**Two-station robotic welding cell with positioner**

**Who and why**
- A service company that rebuilds construction machines welds its own undercarriage frames by hand in its regional workshops. It wants one operator to load frames while others are being welded.
- Volume: 12 cells a year.

**The work**
- Tacked steel frame, about 1.5 m wide, 1.6 m long and 255 mm high, about 500 kg. Frames up to 900 kg will follow.
- Its bottom plate has two 40 mm locating holes 880 mm apart, one of them slotted.
- Each station carries 1,650 kg, including whatever holds the frame.
- Every seam is reached in one clamping and welded flat. Seams are found to within 1 mm.

**Welding**
- Tool load 10 kg on an ISO 9409-1-50-4-M6 face.
- 2 × 250 A at 50% duty. What holds the frame may run 80 °C warmer than the hall.

**Loading and safety**
- Overhead crane, from one side. The operator fastens nothing higher than 1.6 m. No pit, no platform.
- The change from one station to the other takes 10 s at most.
- Approach distances to ISO 13855. No direct view of the arc from the loading side.

**Site**
- Bay 9 × 16 m, 5 m clear height. Cell without work: 15 t at most. Heaviest single lift: 3 t.
- Indoors, with dust and spatter. 400 V three-phase.
- Control cabinet, welding sources, cooler and wire drums stand outside the cell.

**Service**
- The cell comes complete, arm included, and the buyer's own fitters maintain it. Greasing and changing worn welding parts must not mean taking a station apart.

**Maker**
- A special-machine builder with its own cutting, machining, welding and assembly shops. Suppliers cover castings, forgings, mouldings, extrusions, gears, heat treatment, printed parts, electronics and coatings.

**Design reasoning**

**Loading low, welding high**

Two demands pull against each other. Seams run in all directions, so the frame needs two rotations to bring them flat: a turn between two faceplates, and a swivel of the fork that holds them. With the fork upright, its crossbeam corner sweeps 1,820 mm about the swivel axis. Without a pit, that axis must stand about 1.93 m up. A level fork would then put the top clamp bolts at 2.03 m, and the limit is 1.6 m.

Two fixed stations with the arm travelling between them fail here, because each has to do both jobs. So does a carrier on a vertical axis. I therefore put both forks on one carrier and lean its index axis toward the loader. The turn axis lies 2,280 mm from the centre, so 15° lowers it by 590 mm on the loading side, to 1,340 mm, and lifts it to 2,520 mm on the welding side. The highest clamp bolt is now at 1.44 m, and the upright fork clears the floor by about 380 mm.

The angle has limits. Below 11° the clamps are too high. The lean also makes uneven loads pull on the index drive: 900 kg on one side gives 900 × 9.81 × 2.28 × sin 15° = 5,210 N·m, and at 20° it would be 6,890.

**Three ring drives, two turning drives**

A central gearbox would block the cable way, so index and swivels run on slewing rings 1.1 m across. All three use one drive: a 12 N·m servo, a 156:1 cycloidal reducer and a 31-tooth module 6 pinion. At 80% efficiency the reducer gives 1,498 N·m. The index ring's 124 inner teeth make that 5,990 N·m, with a peak of 14,976. The swivel ring's 184 outer teeth make it 8,890. At peak the tooth force is 3,744 / 0.093 = 40.3 kN, or 40,300 / (60 × 6 × 0.36) = 311 MPa at the root of a 60 mm wide pinion, or about 500 with the notch, where case-hardened 16MnCr5 stands some 600 under reversing load.

Both stations full, I estimate 34,800 kg·m² about the index. Stopping from 30°/s in 1.3 s takes 14.0 kN·m, 6% under the peak; the estimate must be firmed up before release, or the ramps lengthened. A half turn lasts about 7.3 s.

A full fork, itself about 1.7 t, tilts its ring with some 38 kN·m. On 24 M20 bolts at 860 mm that adds 4 × 38,200 / (24 × 0.86) = 7.4 kN to the worst bolt, which is little for an M20.

Each turn axis has a 14.3 N·m servo on a 290:1 reducer, good for 3,317 N·m. That holds 1,650 kg with its centre of gravity 205 mm off the axis. The fixture sets the frame's mid-height 97 mm below it. With the fixture's own weight I estimate 150 mm.

The fork arms are 400 mm square tube with 10 mm walls. With the fork upright, the arm with the turning drive carries the whole station: 1,650 × 9.81 × 1.094 = 17.7 kN·m, or 9 MPa at its foot and about 10 MPa at the hand holes near it. Strength would allow much less. The 250 mm bearing boss, the weld brush beside it and the hand holes need the room.

Base, hub and crossbeams are S355 plate, cut and welded into boxes. At twelve cells a year this needs no tooling, and ports give access inside. Ring seats and drive pads are milled together after welding, so each pinion stands parallel to its ring. Jack screws then push it into mesh at 0.1 mm backlash. The drive housing has seats on five sides of a rounded hollow body. I sand-cast it in A356, which 24 a year justify, with draft on its walls and machining stock on its seats.

**Heat and current at the faceplates**

The fixture grows 2,500 × 12×10⁻⁶ × 80 = 2.4 mm. One end is therefore held by the turning reducer, and the other by a single spherical roller bearing that floats 3 mm each way and lets the shaft tilt by half a degree.

Weld current must not cross bearings. Each faceplate lies on a phenolic disc, with its screws in insulating bushes. These allow only about 30 kN per screw, so friction at 0.15 carries 8 × 30,000 × 0.15 × 0.08 = 2,880 N·m against a drive peak of 8,294. At the driven end, three diamond pins in glass-epoxy bushes take the torque instead, 8,294 / (3 × 0.115) = 24.0 kN each; the pressure on the bushes has still to be worked out. A copper-graphite brush collects the current, since the turn axis runs ±360°. Two times 250 A at half duty heats like 354 A, or 2.9 A/mm² in the 120 mm² return lead.

Hardened pins with long cones catch a frame that hangs up to 17 mm off its place on the crane. Five strap clamps hold it.

**The arm and its hoses**

On the floor, the arm's shoulder would be 2.50 m from the middle of the work. The links, 700 mm and 1,302 mm, reach 2.0 m, and the torch adds half a metre only when it points straight ahead. A stand with a boom raises the shoulder to 1,644 mm and brings the distance down to 1.73 m.

I take 50 kg for the upper arm and 65 kg for forearm and wrist. Stretched out, with the tool's centre of gravity 0.2 m beyond the face, axis 2 then needs (10×2.3 + 65×1.2 + 50×0.35) × 9.81 = 1,160 N·m and has 1,600. Axis 3 needs (10×1.6 + 65×0.5) × 9.81 = 476 and has 512, which leaves 36 for the hoses. Axis 1 is vertical and has 1,064 for acceleration alone. Axis 4's 51 N·m holds 10 kg at 0.52 m, axis 5's 35 N·m at 0.36 m, and axis 6's 21 N·m at 0.21 m.

The links from carousel to wrist body are A356 shells, sand-cast round one core each, on a ductile iron base. Hollow reducers let the motor loom run through axes 1 to 4. The welding hoses stay outside, where they can be changed. Feeders on a mast push the wire, and drives on the elbow pull it on to the torch.

Positioner cables run along the index and swivel axes and twist there. Neither axis passes 185° either way, so slip rings aren't needed.

**Where people stand**

A gate would slow every crane lift, so the loading side stays open and two laser scanners watch the floor. Stopping and response take 1.4 s: 1,600 × 1.4 + 1,156 = 3,400 mm. The fence runs 3,570 mm beyond the sweep of the screen that turns with the carrier. Without its crest, arcs above about 2.8 m would show over the screen from the open end. The frame's farthest seam lies 914 mm from the point where turn and swivel axes cross, so it never rises above 2,520 + 914 = 3,434 mm. The crest stands at 1,930 + 1,587 × cos 15° = 3,463 mm, and hides it from any distance. It ends 319 mm short of the screen's tips: at full length it would sweep 250 mm further toward the loader and leave only 3,320 mm. The screen's lower edge slopes at 15° and passes 143 mm above the floor. A fixed partition closes the wedge beneath it.

**Putting it together**

The base is levelled and anchored first, then index drive, ring and hub. Swivel drives, crossbeams and fork arms follow, then counter bearings, housings and cables, the turning drives, and last screen and fixtures. The arm is built up on its stand, its loom threaded link by link. Partition and fence close the cell. Ring bolts inside the boxes are tightened through ports with an angle nut runner.

**Against the brief**

Four changes required below are not yet in the model: it still has the bearing's 3 mm float and the hose packs' present lengths and axis limits, and it lacks the fixture switches with their key release and a strip over the screen's middle joint.

- Station load 1,650 kg: met on torque while the centre of gravity stays within 205 mm of the turn axis and 400 mm of the swivel axis. The fixture takes 640 kg, which leaves 1,010 for work.
- One clamping: to be tested on the first frame. Every seam flat: missed. The far outer fillets and the front corner are turned toward the arm and welded horizontally. Will you accept that there, or should I work out an arm with more reach?
- Seam within 1 mm: to be tested. Index backlash alone is 0.6 mm at the middle of the work, so a seam sensor corrects the path.
- Tool load: met on the other axes while its centre of gravity lies within 0.2 m of the face, but not shown on axis 3, whose spare 36 N·m, 7%, rest on estimated masses. It is to be tested with the hoses on; if it falls short, the elbow needs a larger servo and reducer. Face: met.
- Current: the lead is at its limit; its temperature is to be tested.
- 80 °C: met with the fork level only if fork and fixture fit each other in length to within the 0.6 mm of float that the heat leaves. Missed with the fork upright at full load: I estimate that deflection uses up the float and the bearing pushes on its stop with about 7 kN, which is to be tested. The bearing must get more float before release, by an amount still to be worked out from that deflection and the length tolerances.
- Fastening height: met, 1.44 m. No pit or platform: met. Locating holes: met, pins 880 mm apart.
- Change in 10 s: missed when a weld ends with the fork steeply swivelled. The half turn takes 7.3 s with balanced stations, but the arm must park and the fork level first, and 69° takes 3.5 s at 20°/s. Programs must therefore end on a seam along the turn axis, which needs no swivel and leaves 2.7 s for parking the arm and then turning the frame back to its loading position, to be timed. They must also end near that position, as half a turn alone takes 180 / 60 = 3.0 s. One-sided work must index slower; that time is to be tested. A full station must not index against one without a fixture: 9,550 N·m exceeds the lasting torque. Before release each fork must get a switch that blocks the index while its fixture is missing; for changing fixtures, a key releases it at creep speed with the frames off. The switches' place and wiring have to be worked out, since all 12 contacts of the signal socket are taken.
- ISO 13855: distance not shown yet. The fence allows (3,570 − 1,156) / 1,600 = 1.51 s, and the 1.4 s rest on the estimated inertia. The stopping time is to be measured; if it is too long, the index must slow down. At 110 mm above the floor the scanners must also resolve 57 mm out to the open end, which is to be tested. The operator's post stands inside the scanner fields, so start and reset sit at the fence's end.
- View of the arc: met over the screen by calculation, for this frame. A later frame with seams more than 914 mm from the crossing of its axes must be checked again. The slots beside the screen are to be tested. The 2 mm joint in its middle is open straight through: missed there until a cover strip closes it.
- Bay: met, about 7.8 × 14.0 m, 8.6 m wide while the door swings out, and 4.3 m high with a fork upright or the screen's crest passing the rear. Cabinet, sources, cooler and drums outside: met. Supply: met, all eleven servos take 400 V. Dust and spatter: to be tested.
- Mass: met by estimate, 12.2 t. Heaviest lift: met; the hub's plates weigh 1.7 t before openings.
- Service: met. The brush comes out through a hand hole with the fixture in place, and grease cartridges sit behind ports or in the open. The hose packs are wearing parts: at the arm's extremes they bend tighter than they should, and axes 2 and 3 have their full range only with axis 1 turned aside. The packs' lengths or the axis limits must be changed to keep the least bend radius.

design.py (build123d, millimetres) builds the pieces and their assembly, and ends with product, the parts list, where each made piece names the folder of its shop programs. Part 1 of 7:

FILE: design.py
"""Two-station robotic welding cell: a five-axis fork positioner, a six-axis welding arm on its support, and the fence."""
import functools
import math
from bisect import bisect
from collections import defaultdict, namedtuple
from itertools import accumulate

from build123d import *


LEAN = 15  # the index axis leans toward the loading side
HUB_HEIGHT = 1930  # where index and swivel axes cross
TURN_REACH = 2280
CLAMP_LENGTH = 2500
STATIONS = {"A": (0, 0, -LEAN), "B": (180, 69, 28)}  # place on the carrier, swivel, turn

# ---- Slewing rings and their pinions
RING_D, RING_RACE_D, RING_BORE = 1100, 944, 790
RING_HEIGHT, RING_STEP, RING_SINK = 80, 10, 26
RING_OUTER_PCD, RING_INNER_PCD, RING_BOLTS = 1030, 860, (36, 24)
DOWEL_D, DOWEL_DEPTH = 16, 20  # two locate each ring on either face, each drive housing and the arm's foot
DOWEL_PLAY = 1  # each way, in the slot for a ring's second dowel
MODULE, PINION_TEETH, SWIVEL_TEETH, INDEX_TEETH = 6, 31, 184, 124
BACKLASH, PINION_WIDTH, PINION_RECESS, PINION_SINK = 0.1, 60, 130, 17
SWIVEL_CENTRES = MODULE * (SWIVEL_TEETH + PINION_TEETH) / 2
INDEX_CENTRES = MODULE * (INDEX_TEETH - PINION_TEETH) / 2
FLANGE_D, FLANGE_T, FLANGE_BORE, FLANGE_FLAT = 1130, 33, 600, 488
BRACKET, BRACKET_T, DRIVE_HOLE = (304, 410), 23, 296
DRIVE_PAD, DRIVE_PAD_T, DRIVE_PAD_Y = (280, 46), 5, 175  # two under each bracket, milled in one set-up with the ring's seat
BRACKET_BOLTS = [(x, y) for x in (-15, 30, 75, 120) for y in (-DRIVE_PAD_Y, DRIVE_PAD_Y)]  # +x leads away from the mesh: a socket reaches all with the ring in place
JACK_LUG, JACK_LUG_X, JACK_Y, JACK_LENGTH = (36, 40, 20), 165, (-130, 130), 55  # screws that push a bracket into mesh
GREASE_AT, GREASE_HOLE = (125, -118), 60  # a cartridge behind each bracket greases its pinion through a pipe
GREASE_PIPE, PIPE_THREAD, PIPE_HEIGHT, PIPE_REACH, PIPE_BEND = (10, 2), 10, 50, 70, 25
GUARD_WIDTH, GUARD_LAP, GUARD_ARC, GUARD_SCREWS = 93, 16, 290, range(-140, 141, 56)
PINION_GUARD, GUARD_POSTS = (472, 872, 644, 107), [(x, side * y) for x, y in ((0, 145), (135, 60)) for side in (-1, 1)]  # from, to, wide, deep
SWITCH_AT, SWITCH_REACH, STATION_CAM = 424, 110, (30, 25)
INDEX_GREASE_R, SWIVEL_GREASE_R = 455, 490  # the grease port in each moving ring's face

# ---- Base
BASE_PLATE, BASE_PLATE_T, BASE_BOX, BASE_T, DECK = (1600, 1600), 30, (1120, 1080), 20, 1200
BASE_ANCHORS = [(x, y) for x in (-740, -250, 250, 740) for y in (-740, -250, 250, 740) if 740 in (abs(x), abs(y))]
BASE_JACKS = [(x, y) for x in (-740, -620, 620, 740) for y in (-740, -620, 620, 740) if abs(x) != abs(y)]
BASE_GUSSET, BASE_GUSSET_AT, BASE_PORT, BASE_EARTH = (200, 280), 420, (170, 235), (770, 120)
SOCKETS = {  # thread, then what each socket serves and its place; no plug fits another's socket
    "Motor socket": (25, {"swivel A": (-112, 55), "turn A": (-56, 55), "turn B": (0, 55), "swivel B": (56, 55), "index": (112, 55)}),
    "Signal socket": (20, {"signals": (0, 115)}),
    "Switch socket": (16, {"station A": (90, -15), "station B": (-90, -15)}),
    "Weld socket": (25, {"return A": (-70, -85), "return B": (20, -85)})}
CABLE_BAR, TIE_STRIP, TIE_PITCH = (10, 25), (10, 50), 24

# ---- Hub
HUB_WIDTH, HUB_LENGTH, HUB_TOP, HUB_FLOOR = 950, 1144, 345, -1270
WALL, HUB_END_T, GUSSET_T, CABLE_HOLE = 12, 20, 15, 300
HUB_PORT_Y, HUB_SIDE_PORTS, HUB_PEEP = 300, (-280, -960), (450, 225)
HUB_GUSSET, HUB_GUSSET_X = (285, 130), 295
DECK_TOP = HUB_FLOOR - 2 * FLANGE_T - RING_HEIGHT
BOARD, BOARD_Z, BOARD_T, SPACER = (160, 100), -620, 1.6, 15
BOARD_HOLES = [(x, y) for x in (-72, 72) for y in (-42, 42)]

# ---- Ports: cover, opening, screw circle, screws
Port = namedtuple("Port", "cover hole pcd screws")
HUB_PORT, LARGE_PORT, BEAM_PORT = Port(460, 420, 440, 4), Port(360, 320, 340, 4), Port(215, 175, 198, 3)
ARM_PORT, SMALL_PORT, WRIST_PORT = Port(165, 114, 148, 3), Port(75, 40, 58, 2), Port(104, 78, 91, 4)
FLOOR_PORTS = [(BEAM_PORT, -DRIVE_PAD_Y, 226), (BEAM_PORT, DRIVE_PAD_Y, 226), (ARM_PORT, 0, 330)]  # in the hub, over the index bracket's bolts and over the mesh
SHEET, THIN_PLATE = 2, 5

# ---- Fork
FORK_WIDTH, BEAM_FRONT, BEAM_HEIGHT = 3600, 1125, 720
BEAM_BACK = HUB_LENGTH / 2 + 2 * FLANGE_T + RING_HEIGHT
CHORD_KINK, CHORD_SLOPE, BACK_KINK, BACK_SLOPE, KINK_R = 450, 4, 580, 5, 40
TOP_PORT_X, TOP_PORT_Y, FRONT_PORT_X, BACK_PORT_X = 930, 920, 332, 1150
DIAPHRAGMS, DIAPHRAGM_HOLE_Y = (620, 1300), 150
CABLE_WAY, TIE_BAR_D, TIE_FINGER = 160, 12, 60  # a round bar spans each way in the fork, and the cables are tied to a finger on its middle, clear of the cut edge
TIE_BAR_LENGTH = CABLE_WAY - 0.5
END_PLATE_X = FORK_WIDTH / 2 - WALL - 2
NECK_GUSSET_X, NECK_GUSSET_H = 180, 170
ARM_X, ARM_SIDE, ARM_WALL = 1530, 400, 10
PAD, PAD_T, FOOT_T, TIP_FLANGE, TIP_FLANGE_T = 524, 28, 33, 430, 23
PAD_BOLTS = [(x, y) for x in (-232, -80, 80, 232) for y in (-232, -80, 80, 232) if 232 in (abs(x), abs(y))]
PAD_DOWELS = [(-232, 0), (232, 0)]
ARM_ROOT = BEAM_FRONT + PAD_T + FOOT_T
ARM_PORT_Y, DRIVE_PEEP_Y, BEARING_PEEP_Y, BEARING_ARM_END = 1290, 1945, 2370, 2430
HOUSING, HOUSING_WALL = (500, 430, 420), 20  # along the arm, high, along the turning axis
HOUSING_BODY, HOUSING_CORNER, HOUSING_BELLY, HOUSING_BOSS = (494, 408), 62, 56, 408  # the round tub that the seats stand out of
HOUSING_BACK_PAD, HOUSING_FRONT_PAD = (344, 380, 40), (280, 240, 30)
HOUSING_BOLTS = [(x, y) for x in (-130, 0, 130) for y in (-150, 0, 150) if x or y]
HOUSING_DOWELS, COARSE_M16 = [(-150, 75), (150, 75)], 18.5
DRIVE_ARM_END = TURN_REACH - HOUSING[0] / 2 - TIP_FLANGE_T
LID, LID_CORNER, LID_HEIGHT, LID_SEAT = (494, 424), 56, 34, 14
LID_SCREWS = [(x, y) for x in (-200, 200) for y in (-165, 165)]
SIDE_COVER, SIDE_COVER_T = (420, 350, 30), 8
SIDE_COVER_SCREWS = [(x, y) for x in (-192, 0, 192) for y in (-157, 0, 157) if x or y]
LABEL_PLATES, LABEL_T = {"Rating plate": (-125, (105, 148)), "Service plate": (135, (74, 105))}, 1  # on the side cover: x and size
BUTTON_BOX, BUTTON_BOX_AT, BUTTON_HOLE_AT, GROMMET = (180, 80, 100), (30, 45), (-112, -70), (20, 25)
BUTTON_SCREWS = [(x, y) for x in (-70, 70) for y in (-50, 50)]
FACEPLATE_D, FACEPLATE_T, FACEPLATE_BORE, FACEPLATE_SINK = 700, 36, 80, (37, 21)
INSULATOR_D, INSULATOR_T, INSULATOR_COLLAR, BUSH_D, BUSH_COLLAR = 270, 6, 14, 16, (36, 3)  # keep the weld current out of the bearings
THICK_WASHER = (13, 35, 5)  # DIN 6340 for M12: bore, outside, thickness
DRIVE_PIN, DRIVE_PIN_PCD, PIN_BUSH = (20, 60), 230, (25, 40)  # three diamond pins in glass-epoxy bushes centre and turn a faceplate
STATION_LOAD = 1650  # kg between the faceplates: the fixture's 640, and up to 1010 of work
FIXTURE_BOLTS = [(x, y) for x in (-210, -70, 70, 210) for y in (-210, 210)]
FIXTURE_DOWELS = [(-210, 100), (210, 100)]

# ---- Counter bearing and weld brush
BOSS_D, BOSS_T, BOSS_PROUD = 250, 33, 3  # set into the arm's wall; faced and bored after welding, from the arm's foot
CARTRIDGE_D, CARTRIDGE_FLANGE, CARTRIDGE_FLANGE_T, CARTRIDGE_PCD, CARTRIDGE_BORE = 170, 236, 12, 210, 126
COUNTER_BEARING, SEAL_D, SEAL_WIDTH, SEAL_RIB, LOCKNUT = (80, 140, 33), 100, 12, 6, (105, 18)  # one spherical roller bearing 22216: the shaft aligns itself with the fixture
SHAFT_FLANGE, SHAFT_FLANGE_T, SHAFT_TAIL = 184, 17, (50, 16)  # the flange stays clear of cartridge and seal, also tilted at the end of the float
TAIL_PLAY = 0.5  # round the tail, in the cap: the shaft tilts freely by half a degree, and without a fixture its faceplate droops no further
BEARING_CAP_D, BEARING_CAP_T, BEARING_CAP_PILOT, BEARING_CAP_PCD, CAP_GREASE_AT = 168, 45, 5, 155, (45, 0)
FLOAT = 3  # each way, to the rib and to the cap: the shaft follows the fixture's length, its sag and its growth with heat
FACEPLATE_GAP = ARM_X - ARM_SIDE / 2 - CLAMP_LENGTH / 2 - FACEPLATE_T
BRUSH_R, BRUSH_D, BRUSH_DEPTH, BRUSH_FLANGE_T, BRUSH_SCREWS = 180, 50, 150, 6, [(0, -40), (0, 40)]

# ---- Fixture and the frame that it holds
ADAPTER, ADAPTER_T, FIXTURE_T, RIB_DEPTH, RIB_T, RIBS = 500, 28, 20, 67, 20, (-140, 0, 140)
CHEEK_X = CLAMP_LENGTH / 2 - ADAPTER_T - RIB_DEPTH - FIXTURE_T
CHEEK = [(750, -480), (750, -210), (440, -40), (200, 30)]
CHEEK_WINDOW = [(560, -410, 30), (560, -275, 30)]
CHEEK_RIM, CHEEK_RIM_R, CHEEK_GUSSET = (60, 8), 24, (170, 150, 10)  # a bent strip stiffens each cheek's edge
TIE, TIE_Y, TIE_Z = 120, 690, -420
FIXTURE_DECK = TIE_Z + TIE / 2
RAIL, RAIL_X, BEARER, BEARER_X, STOP_Y = (120, 40), 820, (80, 60, 5), 375, 490
RAIL_EYES, RAIL_PLUGS = (-495, 200), (-170, 710)  # lifting eyes, and bolts that keep spatter out of the threads for other clamps
STRAP, INNER_CLAMP, REAR_CLAMP_Y, CORNER_CLAMP, CLAMP_POST = (160, 50, 55), (300, 100), 470, (790, -640), (110, 60)  # the clamps' places are those of their bolts
REST, REST_SHIFT, FRONT_REST_Y = (250, 60, 75), 45, -660  # a rest's middle lies so far from its clamp's bolt
PIN_X, PIN_D, PIN_HOLE = 440, 39.8, 40  # two pins locate the work by a hole and a slot; they stand beside the bearers, and are driven out from below
PIN_LAND, PIN_CONE, PIN_TIP, PIN_SHANK = 15, 45, 6, (20, 40)  # the cone catches the work 17 off its place
WORK_Z = FIXTURE_DECK + BEARER[1] + REST[2]
WORK_T, WORK_HEIGHT, WORK_WALL_X, WORK_FRONT, WORK_BACK, WORK_BOSS_Y = 25, 205, 560, -700, 620, 150
WORK_TOP = [(0, -475, 0), (450, -475, 220), (450, 668, 0), (600, 668, 0), (605, 350, 150), (740, 240, 100), (745, 40, 60), (668, -20, 60),
            (662, -370, 200), (750, -540, 150), (695, -975, 70), (440, -778, 200), (0, -778, 0)]  # one half: x, y, corner radius

# ---- Screen
SCREEN_REACH, SCREEN_TUBE, SCREEN_SHEET, SCREEN_WEDGE_T = 3620, 50, 1.5, 20
HEADER_HEIGHT, HEADER_WIDTH = 280, 70
CREST = (1650, 960)  # length and height of each half: it rises above the highest seam, and ends short of the screen's tip to keep within its sweep
SCREEN_RAIL_Z, SCREEN_TIP_Z, SCREEN_STILE_X, SCREEN_SKIRT_X = -1130, -880, 2080, 975
MOUNT_WIDTH, MOUNT_BOLTS = 170, [(y, z) for y in (-58, 58) for z in (270, -180, -630, -1080)]
SCREEN_ROOT = HUB_WIDTH / 2 + WALL + SCREEN_TUBE
SCREEN_TOP = HUB_TOP + 2

# ---- Partition: closes the wedge under each wing, and stays under the sill's sweep
PARTITION_Y, PARTITION_POST_X, PARTITION_BAY, PARTITION_END, PARTITION_GAP = 300, 870, 1350, 3650, 50
PARTITION_STEPS = [(620, 625), (775, 625), (775, 755), (950, 755), (950, 325)]  # x, z: past the base and the hub's floor into the wing's notch
PARTITION_FOOT, PARTITION_ANCHORS = (100, 260), [(0, -100), (0, 100)]
JAMB, JAMB_LENGTH = (60, 80), 2610  # narrows the slot between the left wing and the fence

# ---- Scanners, operator's post and floor duct
SCANNERS_AT, SCANNER_PLATE_D = [(-3525, 0, 45), (3420, 0, -45)], 300  # x, y, turn
SCANNER, SCANNER_HOOD, SCANNER_FEET = (112, 110, 80), 55, [(x, y) for x in (-68, 68) for y in (-40, 40)]
OPERATOR_AT, OPERATOR_PLATE, OPERATOR_POST, OPERATOR_WALL, OPERATOR_HEIGHT = (2735, -4145), (420, 330), 80, 5, 1420
CASE, CASE_Z, CASE_SCREWS = (180, 110, 520), 520, [(0, -20), (0, 540)]  # a connection case on either side of the post
PANEL_ARM, PANEL_ARM_Z, PANEL, PANEL_AT = (60, 4, 400), 1370, (440, 480), (180, 1560)  # an arm carries the panel that the teach pendant hangs on
PENDANT, PENDANT_AT, PENDANT_SCREWS = (300, 220, 60), (30, -95), [(x, y) for x in (-60, 100) for y in (-125, 125)]
OPERATOR_ANCHORS = [(x, y) for x in (-170, 170) for y in (-130, 130)]
BOX_PLATE, BOX_HEIGHT, POST_BUTTONS_Z = (200, 124, 10), 1100, 1250  # carries a fixed button box
MARKER_AT, MARKER_PLATE, MARKER_POST, MARKER_HEIGHT = (830, -3330), 160, 60, 280  # stands just outside the screen's sweep
MARKER_ANCHORS = [(x, y) for x in (-58, 58) for y in (-58, 58)]
DUCT_AT, DUCT, DUCT_BRIM, DUCT_COUNT = (3215, -3880), (520, 50, 1850), 50, 2
FLOOR_PLATE, FLOOR_PLATE_Y = (1660, 510), -695  # lies before the base, where the slag falls
FLOOR_PLATE_ANCHORS = [(x, y) for x in (-780, 780) for y in (-205, 205)]

# ---- Fence: where it starts, then heading and panel widths of each straight. It keeps people out; the controller's safe zones keep the arm off it.
FENCE_START, FENCE_HEIGHT, FENCE_GAP = (3700, -7230), 2850, 150
WIDE, MEDIUM, NARROW = 1800, 1400, 1100
FENCE_RUN = [(90, (*(WIDE,) * 5, "door", MEDIUM, MEDIUM)), (154, (WIDE,)), (180, (WIDE, WIDE)), (270, (NARROW,)), (219, (MEDIUM, MEDIUM)), (270, (WIDE,) * 6)]
LEG, FENCE_TUBE, FENCE_SHEET, FENCE_FOOT_T = (40, 60), 40, 1.5, 15
LEG_WALL, LEG_BOLTS, SLEEVE, FOOT_ANCHORS = 3, (2600,), (16, 40), [(105, -70), (105, 70)]
PLUG_HEAD, PLUG_DEPTH = 5, 15  # black plugs close the legs' tops
CORNER_SLOT, CORNER_T = (54, 76), 10  # from leg to leg at the flattest and the sharpest corner
DOOR, DOOR_GAP, DOOR_RAIL_Z, WINDOW, WINDOW_Z, HINGES = (980, 2160), 20, 1080, (360, 440), 1450, (250, 1850)
DOOR_SWING, DOOR_LIFT = 175, 60
PANE_SCREWS = [(x * (WINDOW[0] / 2 + 14), y * (WINDOW[1] / 2 - 60)) for x in (-1, 1) for y in (-1, 1)]

# ---- Arm support: holds the shoulder 1730 from the middle of the work. The inner seams are turned flat; the far outer ones are welded horizontal
ARM_AT, SUPPORT_HEADING, BOOM_REACH = (-430, 3840), -104, 1220
STAND_PLATE_D, STAND_D, STAND_LID_D, STAND_ANCHOR_PCD, STAND_HEIGHT, STAND_EARTH = 1000, 610, 640, 920, 700, (-470, 0)
STAND_T, BOOM, BOOM_OVERHANG, TABLE_D, TABLE_T = 30, (340, 400), 300, 880, 28
MAST, MAST_WALL, MAST_HEIGHT, MAST_FLANGE_D, MAST_PCD, MAST_GUSSET = 400, 8, 2500, 800, 730, (170, 300)
RISER, RISER_Z, RISER_POSTS = (100, 60, 8), (480, 1800), (620, 1140, 1660)  # the rail that leads the supply up the mast's flank: stand-off, width, thickness
SENSOR_BOX, SENSOR_BOX_AT, SENSOR_FEET = (170, 260, 100), (70, 2000), [(x, y) for x in (-65, 65) for y in (-145, 145)]
SHELF_T, SHELF_HEIGHT, SHELF_GUSSETS_AT, FEEDERS_AT = 10, 1540, (-110, 10), [(150, -465), (150, -215)]
JIB, JIB_WALL, JIB_AT, JIB_HEIGHT = 60, 4, (-50, -640), 860  # a gallows over the feeders, which carries the wires' straighteners
STRAIGHTENER, STRAIGHTENER_Z, STRAIGHTENER_DIP, STRAIGHTENER_SCREWS = (150, 110, 50), (480, 740), 15, [(0, -45), (0, 45)]
FEEDER, FEEDER_FEET = (190, 180, 320), [(x, y) for x in (-60, 55) for y in (-75, 75)]
DRIVE, DRIVE_WIRE_Z, DRIVE_FEET, DRIVE_Y = (200, 100, 140), 72, [(x, y) for x in (-60, 60) for y in (-30, 30)], 56  # the pulling wire drives on the arm
ROLL, ROLL_PITCH, WIRE_PLANE = (44, 18), 76, 22  # four feed rolls; the wire runs so far in front of their plate
COUPLING, COUPLING_THREAD = (36, 40), (24, 1.5, 12)  # brass, for a hose pack or a conduit
OUTLET_X = 30  # each hose pack leaves its feeder straight down through the shelf
HORN_BORE, HORN_NECK, HORN_R, HORN_ARC, HORN_WALL = 44, 30, 130, 65, 4  # the bend support under it
HORN_FLANGE, HORN_SCREWS = (240, 70, 11), [(-108, 0), (108, 0)]
CONDUIT_D, CONDUIT_HEIGHT, CONDUIT_DROPS = 14, 3360, [(-2480, 5420), (-2060, 5780)]  # where the wire conduits come down behind the fence
TERMINAL_BOX, TERMINAL_BOX_X, TERMINAL_FEET = (220, 360, 400), -660, [(x, y) for x in (-127, 127) for y in (-140, 140)]

# ---- Welding arm
SHOULDER_X, SHOULDER_Z, UPPER_ARM, FOREARM_Z, FOREARM, HAND = 200, 516, 700, 240, 1280, 105
ARM_POSE = (13, -5, -3, 27, 50, -30)
ARM_RANGES = ((-170, 170), (-80, 130), (-200, 70), (-180, 180), (-135, 135), (-300, 300))
ARM_FOOT, ARM_FOOT_R, ARM_FOOT_T, ARM_BASE_HEIGHT, ARM_OUTLET_Z = 530, 64, 30, 250, 70
ARM_BELL, ARM_BELL_HEIGHT, ARM_BELL_TAPER, ARM_BELL_SHOULDER, ARM_COLLAR_D = (518, 180), 180, 5, 38, 428  # across and corner radius at the floor
ARM_BASE_WALL, FOOT_POCKET_AT, FOOT_POCKET_R = 12, 218, 56  # a pocket in each corner of the bell lets the spanner down to the foot
ARM_FOOT_BOLTS = [(x, y) for x in (-205, 205) for y in (-205, 205)]
ARM_FOOT_DOWELS = [(238, 190), (-238, -190)]
TURNTABLE_D, TURNTABLE_T, TURNTABLE_PCD, CAROUSEL_T, RECESS = 410, 28, 376, 25, 3
TURNTABLE_SINK, SCALLOP_D = (26, 15), 100  # the carousel's spot faces are cut from its rim
BARREL_FACE, SHOULDER_BACK, SHOULDER_COLLAR, ELBOW_BACK, HUB_WALL = 125, -170, 16, -120, 22
SHOULDER_PORT, ELBOW_PORT = Port(346, 322, 333, 6), Port(236, 210, 223, 4)
SHOULDER_CAP, ELBOW_CAP, SHOULDER_HUB_T, ELBOW_HUB_T, CAP_RIM = Port(290, 256, 274, 6), Port(204, 168, 187, 4), 135, 124, 4
MOTOR_HOOD, HOOD_WALL, HOOD_FLANGE = (194, 145), 3, 5  # over the elbow's servo and the loom's loop
HEAD_FRONT, HEAD_BACK, HEAD_D, HEAD_PCD, HEAD_BORE, HEAD_PORT = -130, -340, 224, 204, 160, Port(190, 120, 160, 4)
CARRIER_T, CARRIER_WING, CARRIER_REACH, DRIVE_X, DRIVE_LIFT = 5, (200, 216), 185, 105, 110  # the angle that closes the head and carries the wire drives beside it
PACK_D = 26
TUBE_END, TUBE_FLANGE_T = FOREARM - 685, 15
WRIST_WIDTH, WRIST_HEIGHT, WRIST_BOX, CHEEK_T, CHEEK_NOSE = 110, 162, (-300, -135), 12, 46
CHEEK_SCREWS = [(x, y) for x in (-275, -218, -160) for y in (-74, 74)]
CHEEK_DOWEL, CHEEK_DOWELS, HEAD_DOWEL = 5, [(-260, -75), (-175, 75)], 8  # two locate each cheek, and two the forearm's flange
BELT_CENTRES, BELT_ANGLE, PULLEY_D, PULLEY_Z = 200, 170.5, 37, 14
BELT_TAKE_UP, BELT_SINK = 1.5, (10, 5.5)  # a servo slides so far each way; width and depth of the slots for its screws' heads
BELT_COVER_ROWS, BELT_COVER_WALL, BELT_COVER_SCREWS = [(0, 0), (12, 1.5), (22, 7), (29, 17), (33, 32)], 4.5, (60, 140)  # height and inset
BELT_COVER_SEAT, CHEEK_TAIL = 8, -385
MITRE_MODULE, MITRE_TEETH, MITRE_FACE, MITRE_HUB, MITRE_TOE, MITRE_BACK, SHIM = 1.5, 20, 6, 22, 11, 27.5, (13, 0.5)
HAND_WIDTH, HAND_R, HAND_FRONT, HAND_FLOOR, HAND_RECESS = 80, 42, 72, 29, 2
TOOL_D, TOOL_PCD, TOOL_PILOT = 63, 50, (31.5, 6)  # ISO 9409-1-50-4-M6
MOUNT_D, MOUNT_LENGTH, TORCH_OFFSET, TORCH_BODY, TORCH_NECK, TORCH_BEND = 77, 75, 85, 190, 150, 35
TAIL_LENGTH, TAIL_BEND, TAIL_PITCH = 60, 45, 40  # the two hose connections lean away from the wrist

# ---- Servos: flange, length, bolt circle, screw, flange thickness, pilot, shaft and its length, socket, threads in the flange
Servo = namedtuple("Servo", "flange length pcd screw plate pilot shaft reach socket threaded", defaults=(False,))
RING_SERVO = Servo(180, 300, 200, 12, 18, 114.3, 35, 79, 26)
TURN_SERVO = Servo(130, 260, 145, 8, 12, 110, 22, 55, 26)
WAIST_SERVO = TURN_SERVO._replace(length=175)
ELBOW_SERVO = Servo(80, 210, 90, 5, 8, 70, 19, 30, 20)
WRIST_SERVO = Servo(60, 100, 70, 4, 8, 50, 10, 30, 18)
BELT_SERVO = WRIST_SERVO._replace(threaded=True)
SOCKET_HEIGHT, SOCKET_PLACE, END_CAP, ANGLED_SOCKET = 10, 0.7, 0.8, (14, 0.45)
SOCKET_TURNS = {"axis 1": 90, "axis 2": 0, "axis 3": 90}  # a servo is turned so that its plug stays clear of the loom

# ---- Reducers; z = 0 is the back of the case's flange. Bolts: circle, count, size; torques: lasting and peak N m
Reducer = namedtuple("Reducer", "body length flange flange_t bolts output height output_bolts pilot bore offset servo ratio torques")
RING_REDUCER = Reducer(230, 110, 290, 22, (260, 12, 12), 150, 62, (100, 6, 16), 50, 0, 0, RING_SERVO, 156, (1600, 4000))
TURN_REDUCER = Reducer(340, 110, 400, 18, (370, 16, 12), 280, 28, (160, 8, 12), 68, 50, 95, TURN_SERVO, 290, (3400, 8500))
SHOULDER_REDUCER = Reducer(305, 70, 348, 14, (328, 16, 8), 270, 28, (230, 12, 12), 0, 36, 86, TURN_SERVO, 140, (1600, 4000))
ELBOW_REDUCER = Reducer(200, 60, 238, 12, (220, 12, 6), 170, 28, (140, 8, 10), 0, 28, 56, ELBOW_SERVO, 160, (520, 1300))
FOREARM_REDUCER = Reducer(150, 44, 174, 8, (162, 8, 5), 120, 20, (64, 6, 6), 0, 16, 39, WRIST_SERVO, 100, (100, 250))
WRIST_REDUCER = Reducer(56, 12, 80, 7, (69, 6, 4), 46, 17, (32, 6, 4), 0, 0, 0, None, 80, (35, 56))
HAND_REDUCER = WRIST_REDUCER._replace(length=36, output_bolts=(22, 6, 5), ratio=50, torques=(21, 44))
CLOCKING = {SHOULDER_REDUCER: (8, 115), ELBOW_REDUCER: (6, 70), FOREARM_REDUCER: (5, 50), WRIST_REDUCER: (3, 19), HAND_REDUCER: (3, 19)}  # the dowel in case and output, and its radius on the output
LINK_DOWELS, ZERO_MARK = {3: 8, 5: 16, 6: 20, 8: 24}, (4, 4)  # diameter and length of round and diamond pins; a mastering hole and its depth
GUIDES = {"Waist guide": (SHOULDER_REDUCER, 130, 7.5), "Shoulder guide": (SHOULDER_REDUCER, 75, 6.5), "Elbow guide": (ELBOW_REDUCER, 60, 6.5),
          "Long elbow guide": (ELBOW_REDUCER, 150, 6.5), "Forearm guide": (FOREARM_REDUCER, 180, 4.5)}  # from the bore's mouth to the loom's tie, and the loom's radius
AXIS_GUIDES = {"axis 1": ("Waist guide",) * 2, "axis 2": ("Shoulder guide",) * 2, "axis 3": ("Long elbow guide", "Elbow guide"), "axis 4": ("Forearm guide",) * 2}  # on case and output
GUIDED, LOOM_SLACK = {reducer for reducer, _, _ in GUIDES.values()}, 6
GUIDE_WALL, GUIDE_FLANGE, GUIDE_BAR = 1.2, 4, (9, 12)
POST_D, POST_HEIGHT, SPACER_POST, LUG_T = 8, 70, (17, 80), 4
FIT, PRESS, ROLLER_PRESS = 0.04, 0.01, 0.04  # on the diameter: the play of a pilot, the interference of ball and roller bearings
LIGHT_PRESS, SLIDING = 0.005, 0.01  # a thin ball bearing keeps its clearance: k5 in its turning ring, H6 round its standing one

# ---- Screws: pitch, clearance hole, cap head, its key, hexagon head across flats and high
Thread = namedtuple("Thread", "pitch clear head key flats high")
M = {4: Thread(0.7, 4.5, 7, 3, 7, 2.8), 5: Thread(0.8, 5.5, 8.5, 4, 8, 3.5), 6: Thread(1, 6.6, 10, 5, 10, 4), 8: Thread(1.25, 9, 13, 6, 13, 5.3),
     10: Thread(1.5, 11, 16, 8, 16, 6.4), 12: Thread(1.75, 13.5, 18, 10, 18, 7.5), 16: Thread(2, 17.5, 24, 14, 24, 10), 20: Thread(2.5, 22, 30, 17, 30, 12.5)}
WASHERS = {4: (4.3, 9, 0.8), 10: (10.5, 20, 2), 12: (13, 24, 2.5), 16: (17, 30, 3)}  # ISO 7089, 300 HV: bore, outside, thickness
STOCK, SPOT_DEPTH, REAMING = 3, 1.5, 0.3  # on the machined faces of castings; of a spot face under a washer; on the diameter of a reamed hole

X, Y, Z = Vector(1, 0, 0), Vector(0, 1, 0), Vector(0, 0, 1)
UP, DOWN = (Align.CENTER, Align.CENTER, Align.MIN), (Align.CENTER, Align.CENTER, Align.MAX)
CENTRE = [(0, 0)]


def sin(degrees):
    return math.sin(math.radians(degrees))


def cos(degrees):
    return math.cos(math.radians(degrees))


def tan(degrees):
    return math.tan(math.radians(degrees))


def at(x=0, y=0, z=0, out=Z, along=None):
    """A place whose z points `out` and whose x points `along`."""
    return Plane((x, y, z), x_dir=along or (Y if abs(out.X) > 0.9 else X), z_dir=out).location


def circle_of(pcd, count, start=0):
    return [(pcd / 2 * cos(start + 360 * k / count), pcd / 2 * sin(start + 360 * k / count)) for k in range(count)]


def bolt_circle(bolts):
    pcd, count, _ = bolts
    return circle_of(pcd, count, 180 / count)


def port_screws(port):
    return circle_of(port.pcd, port.screws, 45 if port.screws == 4 else 90)


def both_sides(half):
    """An outline from its half on +x."""
    return [*(p for p in half if p[0]), *((-p[0], *p[1:]) for p in reversed(half) if p[0])]


OUTER_BOLTS = bolt_circle((RING_OUTER_PCD, RING_BOLTS[0], 20))
INNER_BOLTS = bolt_circle((RING_INNER_PCD, RING_BOLTS[1], 20))
OUTER_DOWELS, INNER_DOWELS = circle_of(RING_OUTER_PCD, 2, 90), circle_of(RING_INNER_PCD, 2, 90)
DRIVE_PINS = circle_of(DRIVE_PIN_PCD, 3)
FORK_BOLTS = [p for p in OUTER_BOLTS if abs(abs(p[1]) - BEAM_HEIGHT / 2) > 30]  # four places lie behind the chords
CAROUSEL_BOLTS = [p for p in circle_of(TURNTABLE_PCD, 12, 15) if p[0] < 100]  # the barrel overhangs the rest
BASE_Y = (BASE_T - DECK_TOP) * sin(LEAN)
BASE_HEIGHT = HUB_HEIGHT - (BASE_T - DECK_TOP) * cos(LEAN) - BASE_PLATE_T
CAROUSEL_Z = ARM_BASE_HEIGHT + SHOULDER_REDUCER.height - RECESS + TURNTABLE_T

# =====================================================================================================================
# Features. Each works on the open BuildPart, and is noted with its piece for the thread list and for the machines.
# A `face` is a place on the surface with z pointing out of the metal.

Drilling = namedtuple("Drilling", "place d depth through pitch sink fit clamps", defaults=(True, None, None, False, False))
Bore = namedtuple("Bore", "place d depth rough lead")
Seat = namedtuple("Seat", "place outline")
Spot = namedtuple("Spot", "place d")
Slot = namedtuple("Slot", "place width length depth")
Male = namedtuple("Male", "d pitch z0 z1")
Section = namedtuple("Section", "w h wall length mitres")
_noted = []
FEATURES = {}


def piece(make):
    @functools.cache
    @functools.wraps(make)
    def built():
        _noted.clear()
        part = make()
        FEATURES[built] = list(_noted)
        return part
    return built


def spun(profile, place=Location()):
    """A solid of revolution about z from (radius, z) corners."""
    return Solid.revolve(Face(Wire.make_polygon([(r, 0, z) for r, z in profile])), 360, Axis.Z).moved(place)


def cut_holes(holes, profile):
    _noted.extend(holes)
    tool = spun(profile)
    add([tool.moved(hole.place) for hole in holes], mode=Mode.SUBTRACT)


def drilled(face, points, d, depth, sink=None, fit=False):
    """Holes through a wall. sink: diameter and depth of a counterbore; fit: reamed."""
    mouth = [(sink[0] / 2, 0), (sink[0] / 2, -sink[1]), (d / 2, -sink[1])] if sink else [(d / 2, 0)]
    cut_holes([Drilling(face * Pos(*p), d, depth, sink=sink, fit=fit) for p in points], [(0, 0), *mouth, (d / 2, -depth), (0, -depth)])


def tapped(face, points, size, depth, through=True, pitch=None):
    """Tapped holes; a blind one is drilled three pitches deeper."""
    pitch = pitch or M[size].pitch
    core, floor = (size - pitch) / 2, depth + 3 * pitch
    end = [(0, -depth)] if through else [(core, -depth), (core, -floor), (0, -floor - core / tan(59))]
    cut_holes([Drilling(face * Pos(*p), size, depth, through, pitch) for p in points], [(0, 0), (size / 2, 0), (size / 2, -depth), *end])


def reamed(face, points, d, depth):
    """Blind holes that take a pin to this depth; the reamer goes 1.5 deeper, and the drill 2."""
    core = (d - REAMING) / 2
    cut_holes([Drilling(face * Pos(*p), d, depth, through=False, fit=True) for p in points],
              [(0, 0), (d / 2, 0), (d / 2, -depth - 1.5), (core, -depth - 1.5), (core, -depth - 2), (0, -depth - 2 - core / tan(59))])


def zero_mark(face):
    """At an axis's zero these holes of its two links lie in one plane with it, and take the pins of a mastering gauge"""
    d, depth = ZERO_MARK
    reamed(face * Pos(0, 0, 1), CENTRE, d, depth + 1)


def ring_dowel_seats(face, dowels):
    """A reamed hole for a ring's first dowel, and for the second a slot that points at it: their pitch is free."""
    drilled(face, dowels[:1], DOWEL_D, FLANGE_T, fit=True)
    _noted.append(slot := Slot(face * at(*dowels[1], along=Y), DOWEL_D + FIT, 2 * DOWEL_PLAY, DOWEL_DEPTH + 3))
    with BuildSketch(Plane(slot.place)) as shape:
        SlotCenterToCenter(slot.length, slot.width)
    extrude(shape.sketch, amount=-slot.depth, mode=Mode.SUBTRACT)


def clamping_holes(face, points, depth):
    """Sunk holes by which a plate is screwed to the machine's table"""
    cut_holes([Drilling(face * Pos(*p), 5.5, depth, sink=(18, 6), clamps=True) for p in points], [(0, 0), (9, 0), (9, -6), (2.75, -6 - 6.25 / tan(59)), (2.75, -depth), (0, -depth)])


def bored(face, d, depth, rough=None, lead=0.5):
    """A milled round seat with a lead-in; rough is the opening that it starts from."""
    cut_holes([Bore(face, d, depth, d - 2 * STOCK if rough is None else rough, lead)], [(0, 0), *[(d / 2 + lead, 0)] * (lead > 0), (d / 2, -lead), (d / 2, -depth), (0, -depth)])


def faced(face, outline):
    """A face that is milled flat; outline is its diameter, or length, width and corner radius."""
    _noted.append(Seat(face, outline))


def spot_faced(face, points, d):
    """Level seats for washers in a cast face."""
    cut_holes([Spot(face * Pos(*p, -SPOT_DEPTH), d) for p in points], rectangle(0, 0, d / 2, 6))


def port_holes(face, port, wall, cutter=False):
    """An opening with the threads for its cover; cutter: made with a hole cutter."""
    if cutter:
        drilled(face, CENTRE, port.hole, wall)
    else:
        with Locations(face):
            Cylinder(port.hole / 2, wall, align=DOWN, mode=Mode.SUBTRACT)
    tapped(face, port_screws(port), 5, wall)


def round_holes(points, d):
    """Holes in the open sketch."""
    with Locations(*points):
        Circle(d / 2, mode=Mode.SUBTRACT)


def outline(corners, mode=Mode.ADD):
    """A polygon in the open sketch; a third number rounds its corner."""
    turn = sum(a[0] * b[1] - b[0] * a[1] for a, b in zip(corners, [*corners[1:], corners[0]]))
    face = Face(Wire.make_polygon([c[:2] for c in (corners if turn > 0 else corners[::-1])]))
    for x, y, radius in (c for c in corners if len(c) > 2 and c[2]):
        face = face.fillet_2d(radius, [face.vertices().sort_by_distance((x, y, 0))[0]])
    add(face, mode=mode)


def plate(corners, thickness, holes=(), d=0):
    with BuildPart() as part:
        with BuildSketch():
            outline(corners)
            if holes:
                round_holes(holes, d)
        extrude(amount=thickness)
    return part.part


def rectangle(x0, y0, x1, y1):
    return [(x0, y0), (x1, y0), (x1, y1), (x0, y1)]


def gusset(length, height, thickness, holes=(), d=0):
    return plate([(0, 0), (length, 0), (length, 10), (20, height), (0, height)], thickness, holes, d)


def turned(profile):
    with BuildPart() as part:
        with BuildSketch(Plane.XZ):
            outline(profile)
        revolve(axis=Axis.Z)
    return part.part


def box_tube(w, h, wall, length, mitres=(0, 0)):
    """Hollow section along z from 0; a mitre lifts its end toward +x."""
    _noted.append(Section(w, h, wall, length, mitres))
    with BuildPart() as part:
        with BuildSketch(Plane.XY.offset(-w)):
            RectangleRounded(w, h, 2 * wall)
            RectangleRounded(w - 2 * wall, h - 2 * wall, wall, mode=Mode.SUBTRACT)
        extrude(amount=length + 2 * w)
        for z, mitre, keep in zip((0, length), mitres, (Keep.TOP, Keep.BOTTOM)):
            split(bisect_by=Plane((0, 0, z), z_dir=(-sin(mitre), 0, cos(mitre))), keep=keep)
    return part.part


def bar(w, h, length):
    """Flat bar along z from 0, or round bar if h is None."""
    _noted.append(Section(w, h, None, length, (0, 0)))
    with BuildPart() as part:
        Box(w, h, length, align=UP) if h else Cylinder(w / 2, length, align=UP)
    return part.part


def gear_face(teeth, thinning, addendum=1.0, dedendum=1.25, rounding=0.0):
    """Involute teeth of 20 degrees, one of them on +x."""
    pitch_r = MODULE * teeth / 2
    base, tip, root = pitch_r * cos(20), pitch_r + addendum * MODULE, pitch_r - dedendum * MODULE

    def involute(r):
        pressure = math.acos(min(base / r, 1))
        return math.tan(pressure) - pressure

    def flank(r, side, tooth, beside=0.0):
        angle = 2 * math.pi * tooth / teeth + side * ((math.pi * MODULE / 2 - thinning) / (2 * pitch_r) + involute(pitch_r) - involute(r) + beside / r)
        return Vector(r * math.cos(angle), r * math.sin(angle))

    radii = [root + rounding + (tip - root - rounding) * (k / 5) ** 1.5 for k in range(6)]
    edges = []
    for k in range(teeth):
        for side in (-1, 1):
            if rounding:
                edges += [Edge.make_spline([flank(r, side, k) for r in radii]),
                          Edge.make_three_point_arc(*(flank(root + rounding * (1 - sin(a)), side, k, rounding * (1 - cos(a))) for a in (0, 45, 90)))]
            else:
                edges.append(Edge.make_three_point_arc(*(flank(r, side, k) for r in (root, pitch_r, tip))))
        edges += [Edge.make_line(flank(tip, -1, k), flank(tip, 1, k)), Edge.make_line(flank(root, 1, k, rounding), flank(root, -1, k + 1, rounding))]
    return Face(Wire(edges))


def oval(place, half, above, below, fullness=2.0):
    """A section for a loft: `half` to each side along x, `above` and `below` along y; fullness 2 is an ellipse."""
    edges, draft, steps = [], 0.04, 10
    for side, high in ((1, above), (-1, -below)):
        turns = [k / 2 for k in range(361)]
        rises = [abs(sin(a)) ** (2 / fullness) if 0 < a < 180 else 0 for a in turns]
        fine = [Vector(side * (half - draft * abs(high) * rise) * math.copysign(abs(cos(a)) ** (2 / fullness), cos(a)), high * rise) for a, rise in zip(turns, rises)]
        run = [0, *accumulate((b - a).length for a, b in zip(fine, fine[1:]))]
        spots = [(bisect(run, s := run[-1] * k / steps) - 1, s) for k in range(1, steps)]
        points = [fine[0], *(fine[i] + (fine[i + 1] - fine[i]) * ((s - run[i]) / (run[i + 1] - run[i])) for i, s in spots), fine[-1]]
        ways = [Vector(-draft * side, side * up).normalized() * (run[-1] / steps) for up in (1, -1)]
        edges.append(Edge.make_spline(points, ways, parameters=list(range(steps + 1)), scale=False))
    return Wire(edges).moved(place)


def lofted(rows, wall=0):
    """A smooth body through rows of (place, half, above, below, fullness), or with `wall` the room inside it."""
    return Solid.make_loft([oval(place, half - wall, above - wall, below - wall, fullness) for place, half, above, below, fullness in rows])


# =====================================================================================================================
# Base of the positioner

@piece
def make_base_plate():
    with BuildPart() as part:
        with BuildSketch():
            RectangleRounded(*BASE_PLATE, 40)
            RectangleRounded(BASE_BOX[0] - 200, BASE_BOX[1] - 200, 100, mode=Mode.SUBTRACT)
        extrude(amount=BASE_PLATE_T)
        drilled(at(z=BASE_PLATE_T), BASE_ANCHORS, M[20].clear, BASE_PLATE_T)
        tapped(at(z=BASE_PLATE_T), BASE_JACKS, 20, BASE_PLATE_T)
        tapped(at(z=BASE_PLATE_T), [BASE_EARTH], 10, BASE_PLATE_T)
    return part.part


@piece
def make_base_side():
    half = BASE_BOX[1] / 2
    with BuildPart() as part:
        with BuildSketch():
            outline([(-half, 0), (half, 0), (half, BASE_HEIGHT + half * tan(LEAN)), (-half, BASE_HEIGHT - half * tan(LEAN))])
        extrude(amount=BASE_T)
        port_holes(at(*BASE_PORT, BASE_T), LARGE_PORT, BASE_T)
    return part.part


def base_wall(y):
    half = BASE_BOX[0] / 2 - BASE_T
    return plate(rectangle(-half, 0, half, BASE_HEIGHT + y * tan(LEAN)), BASE_T)


@piece
def make_base_front():
    return base_wall(-BASE_BOX[1] / 2)


@piece
def make_base_back():
    return base_wall(BASE_BOX[1] / 2 - BASE_T)


@piece
def make_base_gusset():
    return gusset(*BASE_GUSSET, BASE_T)


def tie_strip(length):
    """Spans a box, with slots for cable ties."""
    with BuildPart() as part:
        with BuildSketch():
            Rectangle(length, TIE_STRIP[1])
            with GridLocations(TIE_PITCH, 0, 12, 1):
                SlotOverall(20, 10, rotation=90, mode=Mode.SUBTRACT)
        extrude(amount=TIE_STRIP[0])
    return part.part


@piece
def make_base_cable_bar():
    return tie_strip(BASE_BOX[0] - 2 * BASE_T)


def drive_opening(bracket):
    """For a ring drive's reducer and its grease cartridge, in the open sketch."""
    for p, d in (((0, 0), DRIVE_HOLE), (GREASE_AT, GREASE_HOLE)):
        round_holes([bracket * Pos(*p)], d)


@piece
def make_deck():
    with BuildPart() as part:
        with BuildSketch():
            RectangleRounded(DECK, DECK, 40)
            round_holes(CENTRE, 160)
            drive_opening(at(INDEX_CENTRES, along=-X))
        extrude(amount=BASE_T)
        tapped(at(INDEX_CENTRES, 0, BASE_T, along=-X), BRACKET_BOLTS, 16, BASE_T)
        tapped(at(z=BASE_T), [(SWITCH_AT, -SWITCH_AT), (-SWITCH_AT, SWITCH_AT)], 18, BASE_T, pitch=1)
    return part.part


@piece
def make_ring_seat():
    top = at(z=FLANGE_T)
    with BuildPart() as part:
        with BuildSketch():
            Circle(FLANGE_D / 2)
            round_holes(CENTRE, RING_RACE_D + 16)
        extrude(amount=FLANGE_T)
        clamping_holes(top, circle_of(RING_OUTER_PCD, 6), FLANGE_T)
        faced(top, FLANGE_D)
        tapped(top, OUTER_BOLTS, 20, FLANGE_T)
        ring_dowel_seats(top, OUTER_DOWELS)
    return part.part


@piece
def make_socket_plate():
    with BuildPart() as part:
        with BuildSketch():
            Circle(LARGE_PORT.cover / 2)
            round_holes(port_screws(LARGE_PORT), M[5].clear)
        extrude(amount=THIN_PLATE)
        for thread, places in SOCKETS.values():
            tapped(at(z=THIN_PLATE), places.values(), thread, THIN_PLATE, pitch=1.5)
    return part.part


# =====================================================================================================================
# Ring drive, the same for the index and both swivels

@piece
def make_drive_pad():
    top = at(z=DRIVE_PAD_T)
    with BuildPart() as part:
        Box(*DRIVE_PAD, DRIVE_PAD_T, align=UP)
        faced(top, (*DRIVE_PAD, 0))
        drilled(top, [(x, 0) for x, y in BRACKET_BOLTS if y > 0], M[16].clear, DRIVE_PAD_T)
    return part.part


@piece
def make_drive_bracket():
    """One milled face lies on the pads and carries the reducer's flange, so the pinion stands parallel to its ring."""
    top, under = at(z=BRACKET_T), at(out=-Z)
    with BuildPart() as part:
        with BuildSketch():
            RectangleRounded(*BRACKET, 30)
        extrude(amount=BRACKET_T)
        clamping_holes(under, [(x, side * y) for x, y in ((-120, 125), (52, 145)) for side in (-1, 1)], BRACKET_T)
        faced(under, (*BRACKET, 0))
        bored(under, RING_REDUCER.body, BRACKET_T)
        tapped(top, bolt_circle(RING_REDUCER.bolts), 12, BRACKET_T)
        drilled(top, BRACKET_BOLTS, COARSE_M16, BRACKET_T)  # room to set the backlash at the ring's marked high tooth
        tapped(top, GUARD_POSTS, 10, BRACKET_T)
        tapped(top, [GREASE_AT], 10, BRACKET_T, pitch=1)
    return part.part

@piece
def make_grease_pipe():
    """Screwed into the bracket with sealant; its mouth, on +x, stands 3 off the pinion's teeth."""
    d, wall = GREASE_PIPE
    with BuildPart() as part:
        with BuildLine(Plane.XZ):
            FilletPolyline((0, -PIPE_THREAD), (0, PIPE_HEIGHT), (PIPE_REACH, PIPE_HEIGHT), radius=PIPE_BEND)
        with BuildSketch(Plane.XY.offset(-PIPE_THREAD)):
            Circle(d / 2)
            round_holes(CENTRE, d - 2 * wall)
        sweep()
        _noted.append(Male(d, 1, -PIPE_THREAD, 3))
    return part.part


@piece
def make_jack_lug():
    with BuildPart() as part:
        add(bar(*JACK_LUG))
        tapped(at(z=JACK_LUG[2]), CENTRE, 10, JACK_LUG[2])
    return part.part


@piece
def make_pinion():
    with BuildPart() as part:
        extrude(gear_face(PINION_TEETH, BACKLASH / 2, rounding=0.38 * MODULE), PINION_WIDTH, dir=Z)
        Cylinder(RING_REDUCER.pilot / 2, PINION_WIDTH, align=UP, mode=Mode.SUBTRACT)
        with Locations((0, 0, PINION_WIDTH)):
            Cylinder(PINION_RECESS / 2, PINION_SINK, align=DOWN, mode=Mode.SUBTRACT)
        drilled(at(z=PINION_WIDTH - PINION_SINK), bolt_circle(RING_REDUCER.output_bolts), M[16].clear, PINION_WIDTH - PINION_SINK)
    return part.part


GUARD_R = FLANGE_D / 2  # a milled rebate on the hub's flange


@piece
def make_ring_guard():
    with BuildPart() as part:
        with BuildSketch(Plane.XZ.rotated((0, 0, -GUARD_ARC / 2))):
            outline(rectangle(GUARD_R, 0, GUARD_R + SHEET, GUARD_WIDTH))
        revolve(axis=Axis.Z, revolution_arc=GUARD_ARC)
        with Locations(*guard_screws(GUARD_R + SHEET, GUARD_LAP / 2)):
            Cylinder(M[5].clear / 2, 4 * SHEET, mode=Mode.SUBTRACT)
    return part.part


@piece
def make_pinion_guard():
    """A tray that closes the ring guard's gap over a swivel's pinion; z = 0 is its outside, about the swivel axis."""
    near, far, width, deep = PINION_GUARD
    half, relief = width / 2, 3 * SHEET
    with BuildPart() as part:
        with BuildSketch(Plane.YZ.offset(near)):
            outline(both_sides([(half, 0, 2 * SHEET), (half, deep), (half - SHEET, deep), (half - SHEET, SHEET, SHEET)]))
        extrude(amount=far - near - relief)
        with BuildSketch(Plane.XZ):
            outline([(near, 0), (far, 0, 2 * SHEET), (far, deep), (far - SHEET, deep), (far - SHEET, SHEET, SHEET), (near, SHEET)])
        extrude(amount=half - relief, both=True)
        with BuildSketch():
            Circle(GUARD_R - SHEET)
            with Locations(*((SWIVEL_CENTRES + x, y) for x, y in GUARD_POSTS)):
                Circle(M[10].clear / 2)
        extrude(amount=SHEET, mode=Mode.SUBTRACT)
    return part.part


def guard_screws(radius, z):
    return [Rot(0, 0, angle) * at(radius, 0, z, X) for angle in GUARD_SCREWS]


# =====================================================================================================================
# Hub

@piece
def make_hub_floor():
    """Drawn with its machined underside up."""
    top = at(z=FLANGE_T)
    with BuildPart() as part:
        with BuildSketch():
            Rectangle(HUB_WIDTH, HUB_LENGTH)
            round_holes(CENTRE, CABLE_HOLE)
            for port, x, y in FLOOR_PORTS:
                round_holes([(x, -y)], port.hole)
        extrude(amount=FLANGE_T)
        for port, x, y in FLOOR_PORTS:
            tapped(at(out=-Z) * Pos(x, y), port_screws(port), 5, 10, through=False)
        clamping_holes(top, circle_of(RING_BORE - 60, 4, 20), FLANGE_T)
        faced(top, (HUB_WIDTH, HUB_LENGTH, 0))
        drilled(top, INNER_BOLTS, M[20].clear, FLANGE_T)
        ring_dowel_seats(top * Rot(0, 0, 90), INNER_DOWELS)
        drilled(top, [(SWITCH_AT, -SWITCH_AT)], M[10].clear, FLANGE_T)
        tapped(top, [(0, INDEX_GREASE_R)], 10, FLANGE_T, pitch=1)
    return part.part


@piece
def make_station_cam():
    """Under the hub's floor: a station switch is on only while it stands over it"""
    d, high = STATION_CAM
    with BuildPart() as part:
        add(bar(d, None, high))
        tapped(at(z=high), CENTRE, 10, high)
    return part.part


@piece
def make_hub_end():
    top = at(z=HUB_END_T)
    with BuildPart() as part:
        with BuildSketch():
            outline(rectangle(-HUB_WIDTH / 2, HUB_FLOOR, HUB_WIDTH / 2, HUB_TOP - WALL))
            round_holes(CENTRE, FLANGE_BORE - 60)
            drive_opening(at(0, -SWIVEL_CENTRES, along=-Y))
        extrude(amount=HUB_END_T)
        tapped(top * at(0, -SWIVEL_CENTRES, along=-Y), BRACKET_BOLTS, 16, HUB_END_T)
        tapped(top, [(-SWITCH_AT, -SWITCH_AT)], 18, HUB_END_T, pitch=1)
    return part.part


HUB_SIDE_OPENINGS = [(LARGE_PORT, side * HUB_PORT_Y, z) for side in (-1, 1) for z in HUB_SIDE_PORTS] + [(SMALL_PORT, side * HUB_PEEP[0], HUB_PEEP[1]) for side in (-1, 1)]


@piece
def make_hub_side():
    half = HUB_LENGTH / 2 - HUB_END_T
    with BuildPart() as part:
        with BuildSketch():
            outline(rectangle(-half, HUB_FLOOR, half, HUB_TOP - WALL))
        extrude(amount=WALL)
        for port, y, z in HUB_SIDE_OPENINGS:
            port_holes(at(y, z, WALL), port, WALL)
        tapped(at(z=WALL), MOUNT_BOLTS, 12, WALL)
        tapped(at(0, BOARD_Z, WALL), BOARD_HOLES, 4, WALL)
    return part.part


@piece
def make_hub_top():
    with BuildPart() as part:
        Box(HUB_WIDTH, HUB_LENGTH, WALL, align=UP)
        for side in (-1, 1):
            port_holes(at(0, side * HUB_PORT_Y, WALL), HUB_PORT, WALL)
    return part.part


@piece
def make_hub_flange():
    """+x points up; the flat below makes room for the drive."""
    top = at(z=FLANGE_T)
    with BuildPart() as part:
        with BuildSketch():
            Circle(GUARD_R + SHEET)
            round_holes(CENTRE, FLANGE_BORE)
            outline(rectangle(-FLANGE_D, -FLANGE_D, -FLANGE_FLAT, FLANGE_D), Mode.SUBTRACT)
        extrude(amount=FLANGE_T)
        add(spun(rectangle(GUARD_R, -GUARD_LAP, GUARD_R + 10, 0), top), mode=Mode.SUBTRACT)
        clamping_holes(top, circle_of(RING_BORE - 130, 6), FLANGE_T)
        faced(top, FLANGE_D)
        tapped(top, INNER_BOLTS, 20, FLANGE_T)
        ring_dowel_seats(top, INNER_DOWELS)
        for place in guard_screws(FLANGE_D / 2, FLANGE_T - GUARD_LAP / 2):
            tapped(place, CENTRE, 5, 10, through=False)
    return part.part


@piece
def make_hub_gusset():
    length, height = HUB_GUSSET
    return plate([(0, 0), (length, 0), (length, 10), (110, height, 60), (0, height)], GUSSET_T, [(75, 70)], 50)  # with a lifting eye


@piece
def make_hub_cable_bar():
    return tie_strip(HUB_WIDTH - 2 * WALL)


def port_cover(port):
    with BuildPart() as part:
        with BuildSketch():
            Circle(port.cover / 2)
            round_holes(port_screws(port), M[5].clear)
        extrude(amount=SHEET)
    return part.part


@piece
def make_hub_port_cover():
    return port_cover(HUB_PORT)


@piece
def make_large_port_cover():
    return port_cover(LARGE_PORT)


@piece
def make_beam_port_cover():
    return port_cover(BEAM_PORT)


@piece
def make_arm_port_cover():
    return port_cover(ARM_PORT)


@piece
def make_small_port_cover():
    return port_cover(SMALL_PORT)


@piece
def make_junction_board():
    return plate(rectangle(-BOARD[0] / 2, -BOARD[1] / 2, BOARD[0] / 2, BOARD[1] / 2), BOARD_T, BOARD_HOLES, 4.3)


# =====================================================================================================================
# Crossbeam

def on_kinked(x, y, kink, slope):
    """The place at x, y on the outer face of a kinked plate."""
    beyond = max(abs(x) - kink, 0)
    return Pos(x, y, WALL - beyond * tan(slope)) * Rot(0, math.copysign(slope, x) if beyond else 0, 0)


def inner_line(kink, slope):
    """Kink and end of a kinked plate's inner face, on +x."""
    reach = FORK_WIDTH / 2
    return [(kink - WALL * tan(slope / 2), 0, KINK_R), (reach - WALL * sin(slope), WALL - (reach - kink) * tan(slope) - WALL * cos(slope))]


def kinked_plate(kink, slope, width):
    """As long as the fork is wide, flat between the kinks and falling away beyond them."""
    reach = FORK_WIDTH / 2
    with BuildPart() as part:
        with BuildSketch(Plane.XZ):
            outline(both_sides([*inner_line(kink, slope), (reach, WALL - (reach - kink) * tan(slope)), (kink, WALL, KINK_R + WALL)]))
        extrude(amount=width / 2, both=True)
    return part.part


def beam_room(x):
    """Depth and half height inside the crossbeam at x."""
    depth = BEAM_FRONT - BEAM_BACK - WALL - WALL / cos(BACK_SLOPE) - (x - BACK_KINK) * tan(BACK_SLOPE)
    return depth, BEAM_HEIGHT / 2 - WALL / cos(CHORD_SLOPE) - (x - CHORD_KINK) * tan(CHORD_SLOPE)


CHORD_PORTS = [on_kinked(x, BEAM_FRONT - TOP_PORT_Y, CHORD_KINK, CHORD_SLOPE) for x in (-TOP_PORT_X, 0, TOP_PORT_X)]
BACK_PORTS = [on_kinked(x, 0, BACK_KINK, BACK_SLOPE) for x in (-BACK_PORT_X, BACK_PORT_X)]


@piece
def make_beam_chord():
    reach, depth = FORK_WIDTH / 2 + WALL, BEAM_FRONT - BEAM_BACK
    with BuildPart() as part:
        add(kinked_plate(CHORD_KINK, CHORD_SLOPE, 3 * depth))
        with BuildSketch():
            outline(both_sides([(reach, 0), (reach, depth - (reach - BACK_KINK) * tan(BACK_SLOPE)), (BACK_KINK, depth)]))
        extrude(amount=BEAM_HEIGHT, both=True, mode=Mode.INTERSECT)
        for place in CHORD_PORTS:
            port_holes(place, BEAM_PORT, WALL)
    return part.part


@piece
def make_beam_back():
    reach, half = FORK_WIDTH / 2 + WALL, BEAM_HEIGHT / 2 - WALL
    with BuildPart() as part:
        add(kinked_plate(BACK_KINK, BACK_SLOPE, BEAM_HEIGHT))
        with BuildSketch():
            end, kink = beam_room(reach)[1], CHORD_KINK - 2
            outline(both_sides([(kink, -half), (reach - 2, -end), (reach - 2, end), (kink, half)]))
            round_holes(CENTRE, FLANGE_BORE - 60)
            round_holes([p for p in FORK_BOLTS if abs(p[1]) < half], 44)
        extrude(amount=BEAM_HEIGHT, both=True, mode=Mode.INTERSECT)
        for place in BACK_PORTS:
            port_holes(place, BEAM_PORT, WALL)
    return part.part


@piece
def make_beam_front():
    half = BEAM_HEIGHT / 2 - WALL
    (kink, _, radius), (end, drop) = inner_line(CHORD_KINK, CHORD_SLOPE)
    with BuildPart() as part:
        with BuildSketch():
            outline(both_sides([(kink, -half, radius), (end, -half - drop), (end, half + drop), (kink, half, radius)]))
            round_holes([(-ARM_X, 0), (ARM_X, 0)], CABLE_HOLE)
        extrude(amount=WALL)
        for side in (-1, 1):
            port_holes(at(side * FRONT_PORT_X, 0, WALL), LARGE_PORT, WALL)
    return part.part


def diaphragm(x):
    """Stands across the beam from x outward, with a way for the cables"""
    depth, half = beam_room(x + WALL)
    return plate(rectangle(0, -half, depth, half), WALL, [(DIAPHRAGM_HOLE_Y, 0)], CABLE_WAY)


@piece
def make_tie_bar():
    return bar(TIE_BAR_D, None, TIE_BAR_LENGTH)


@piece
def make_tie_finger():
    return bar(TIE_BAR_D, None, TIE_FINGER)
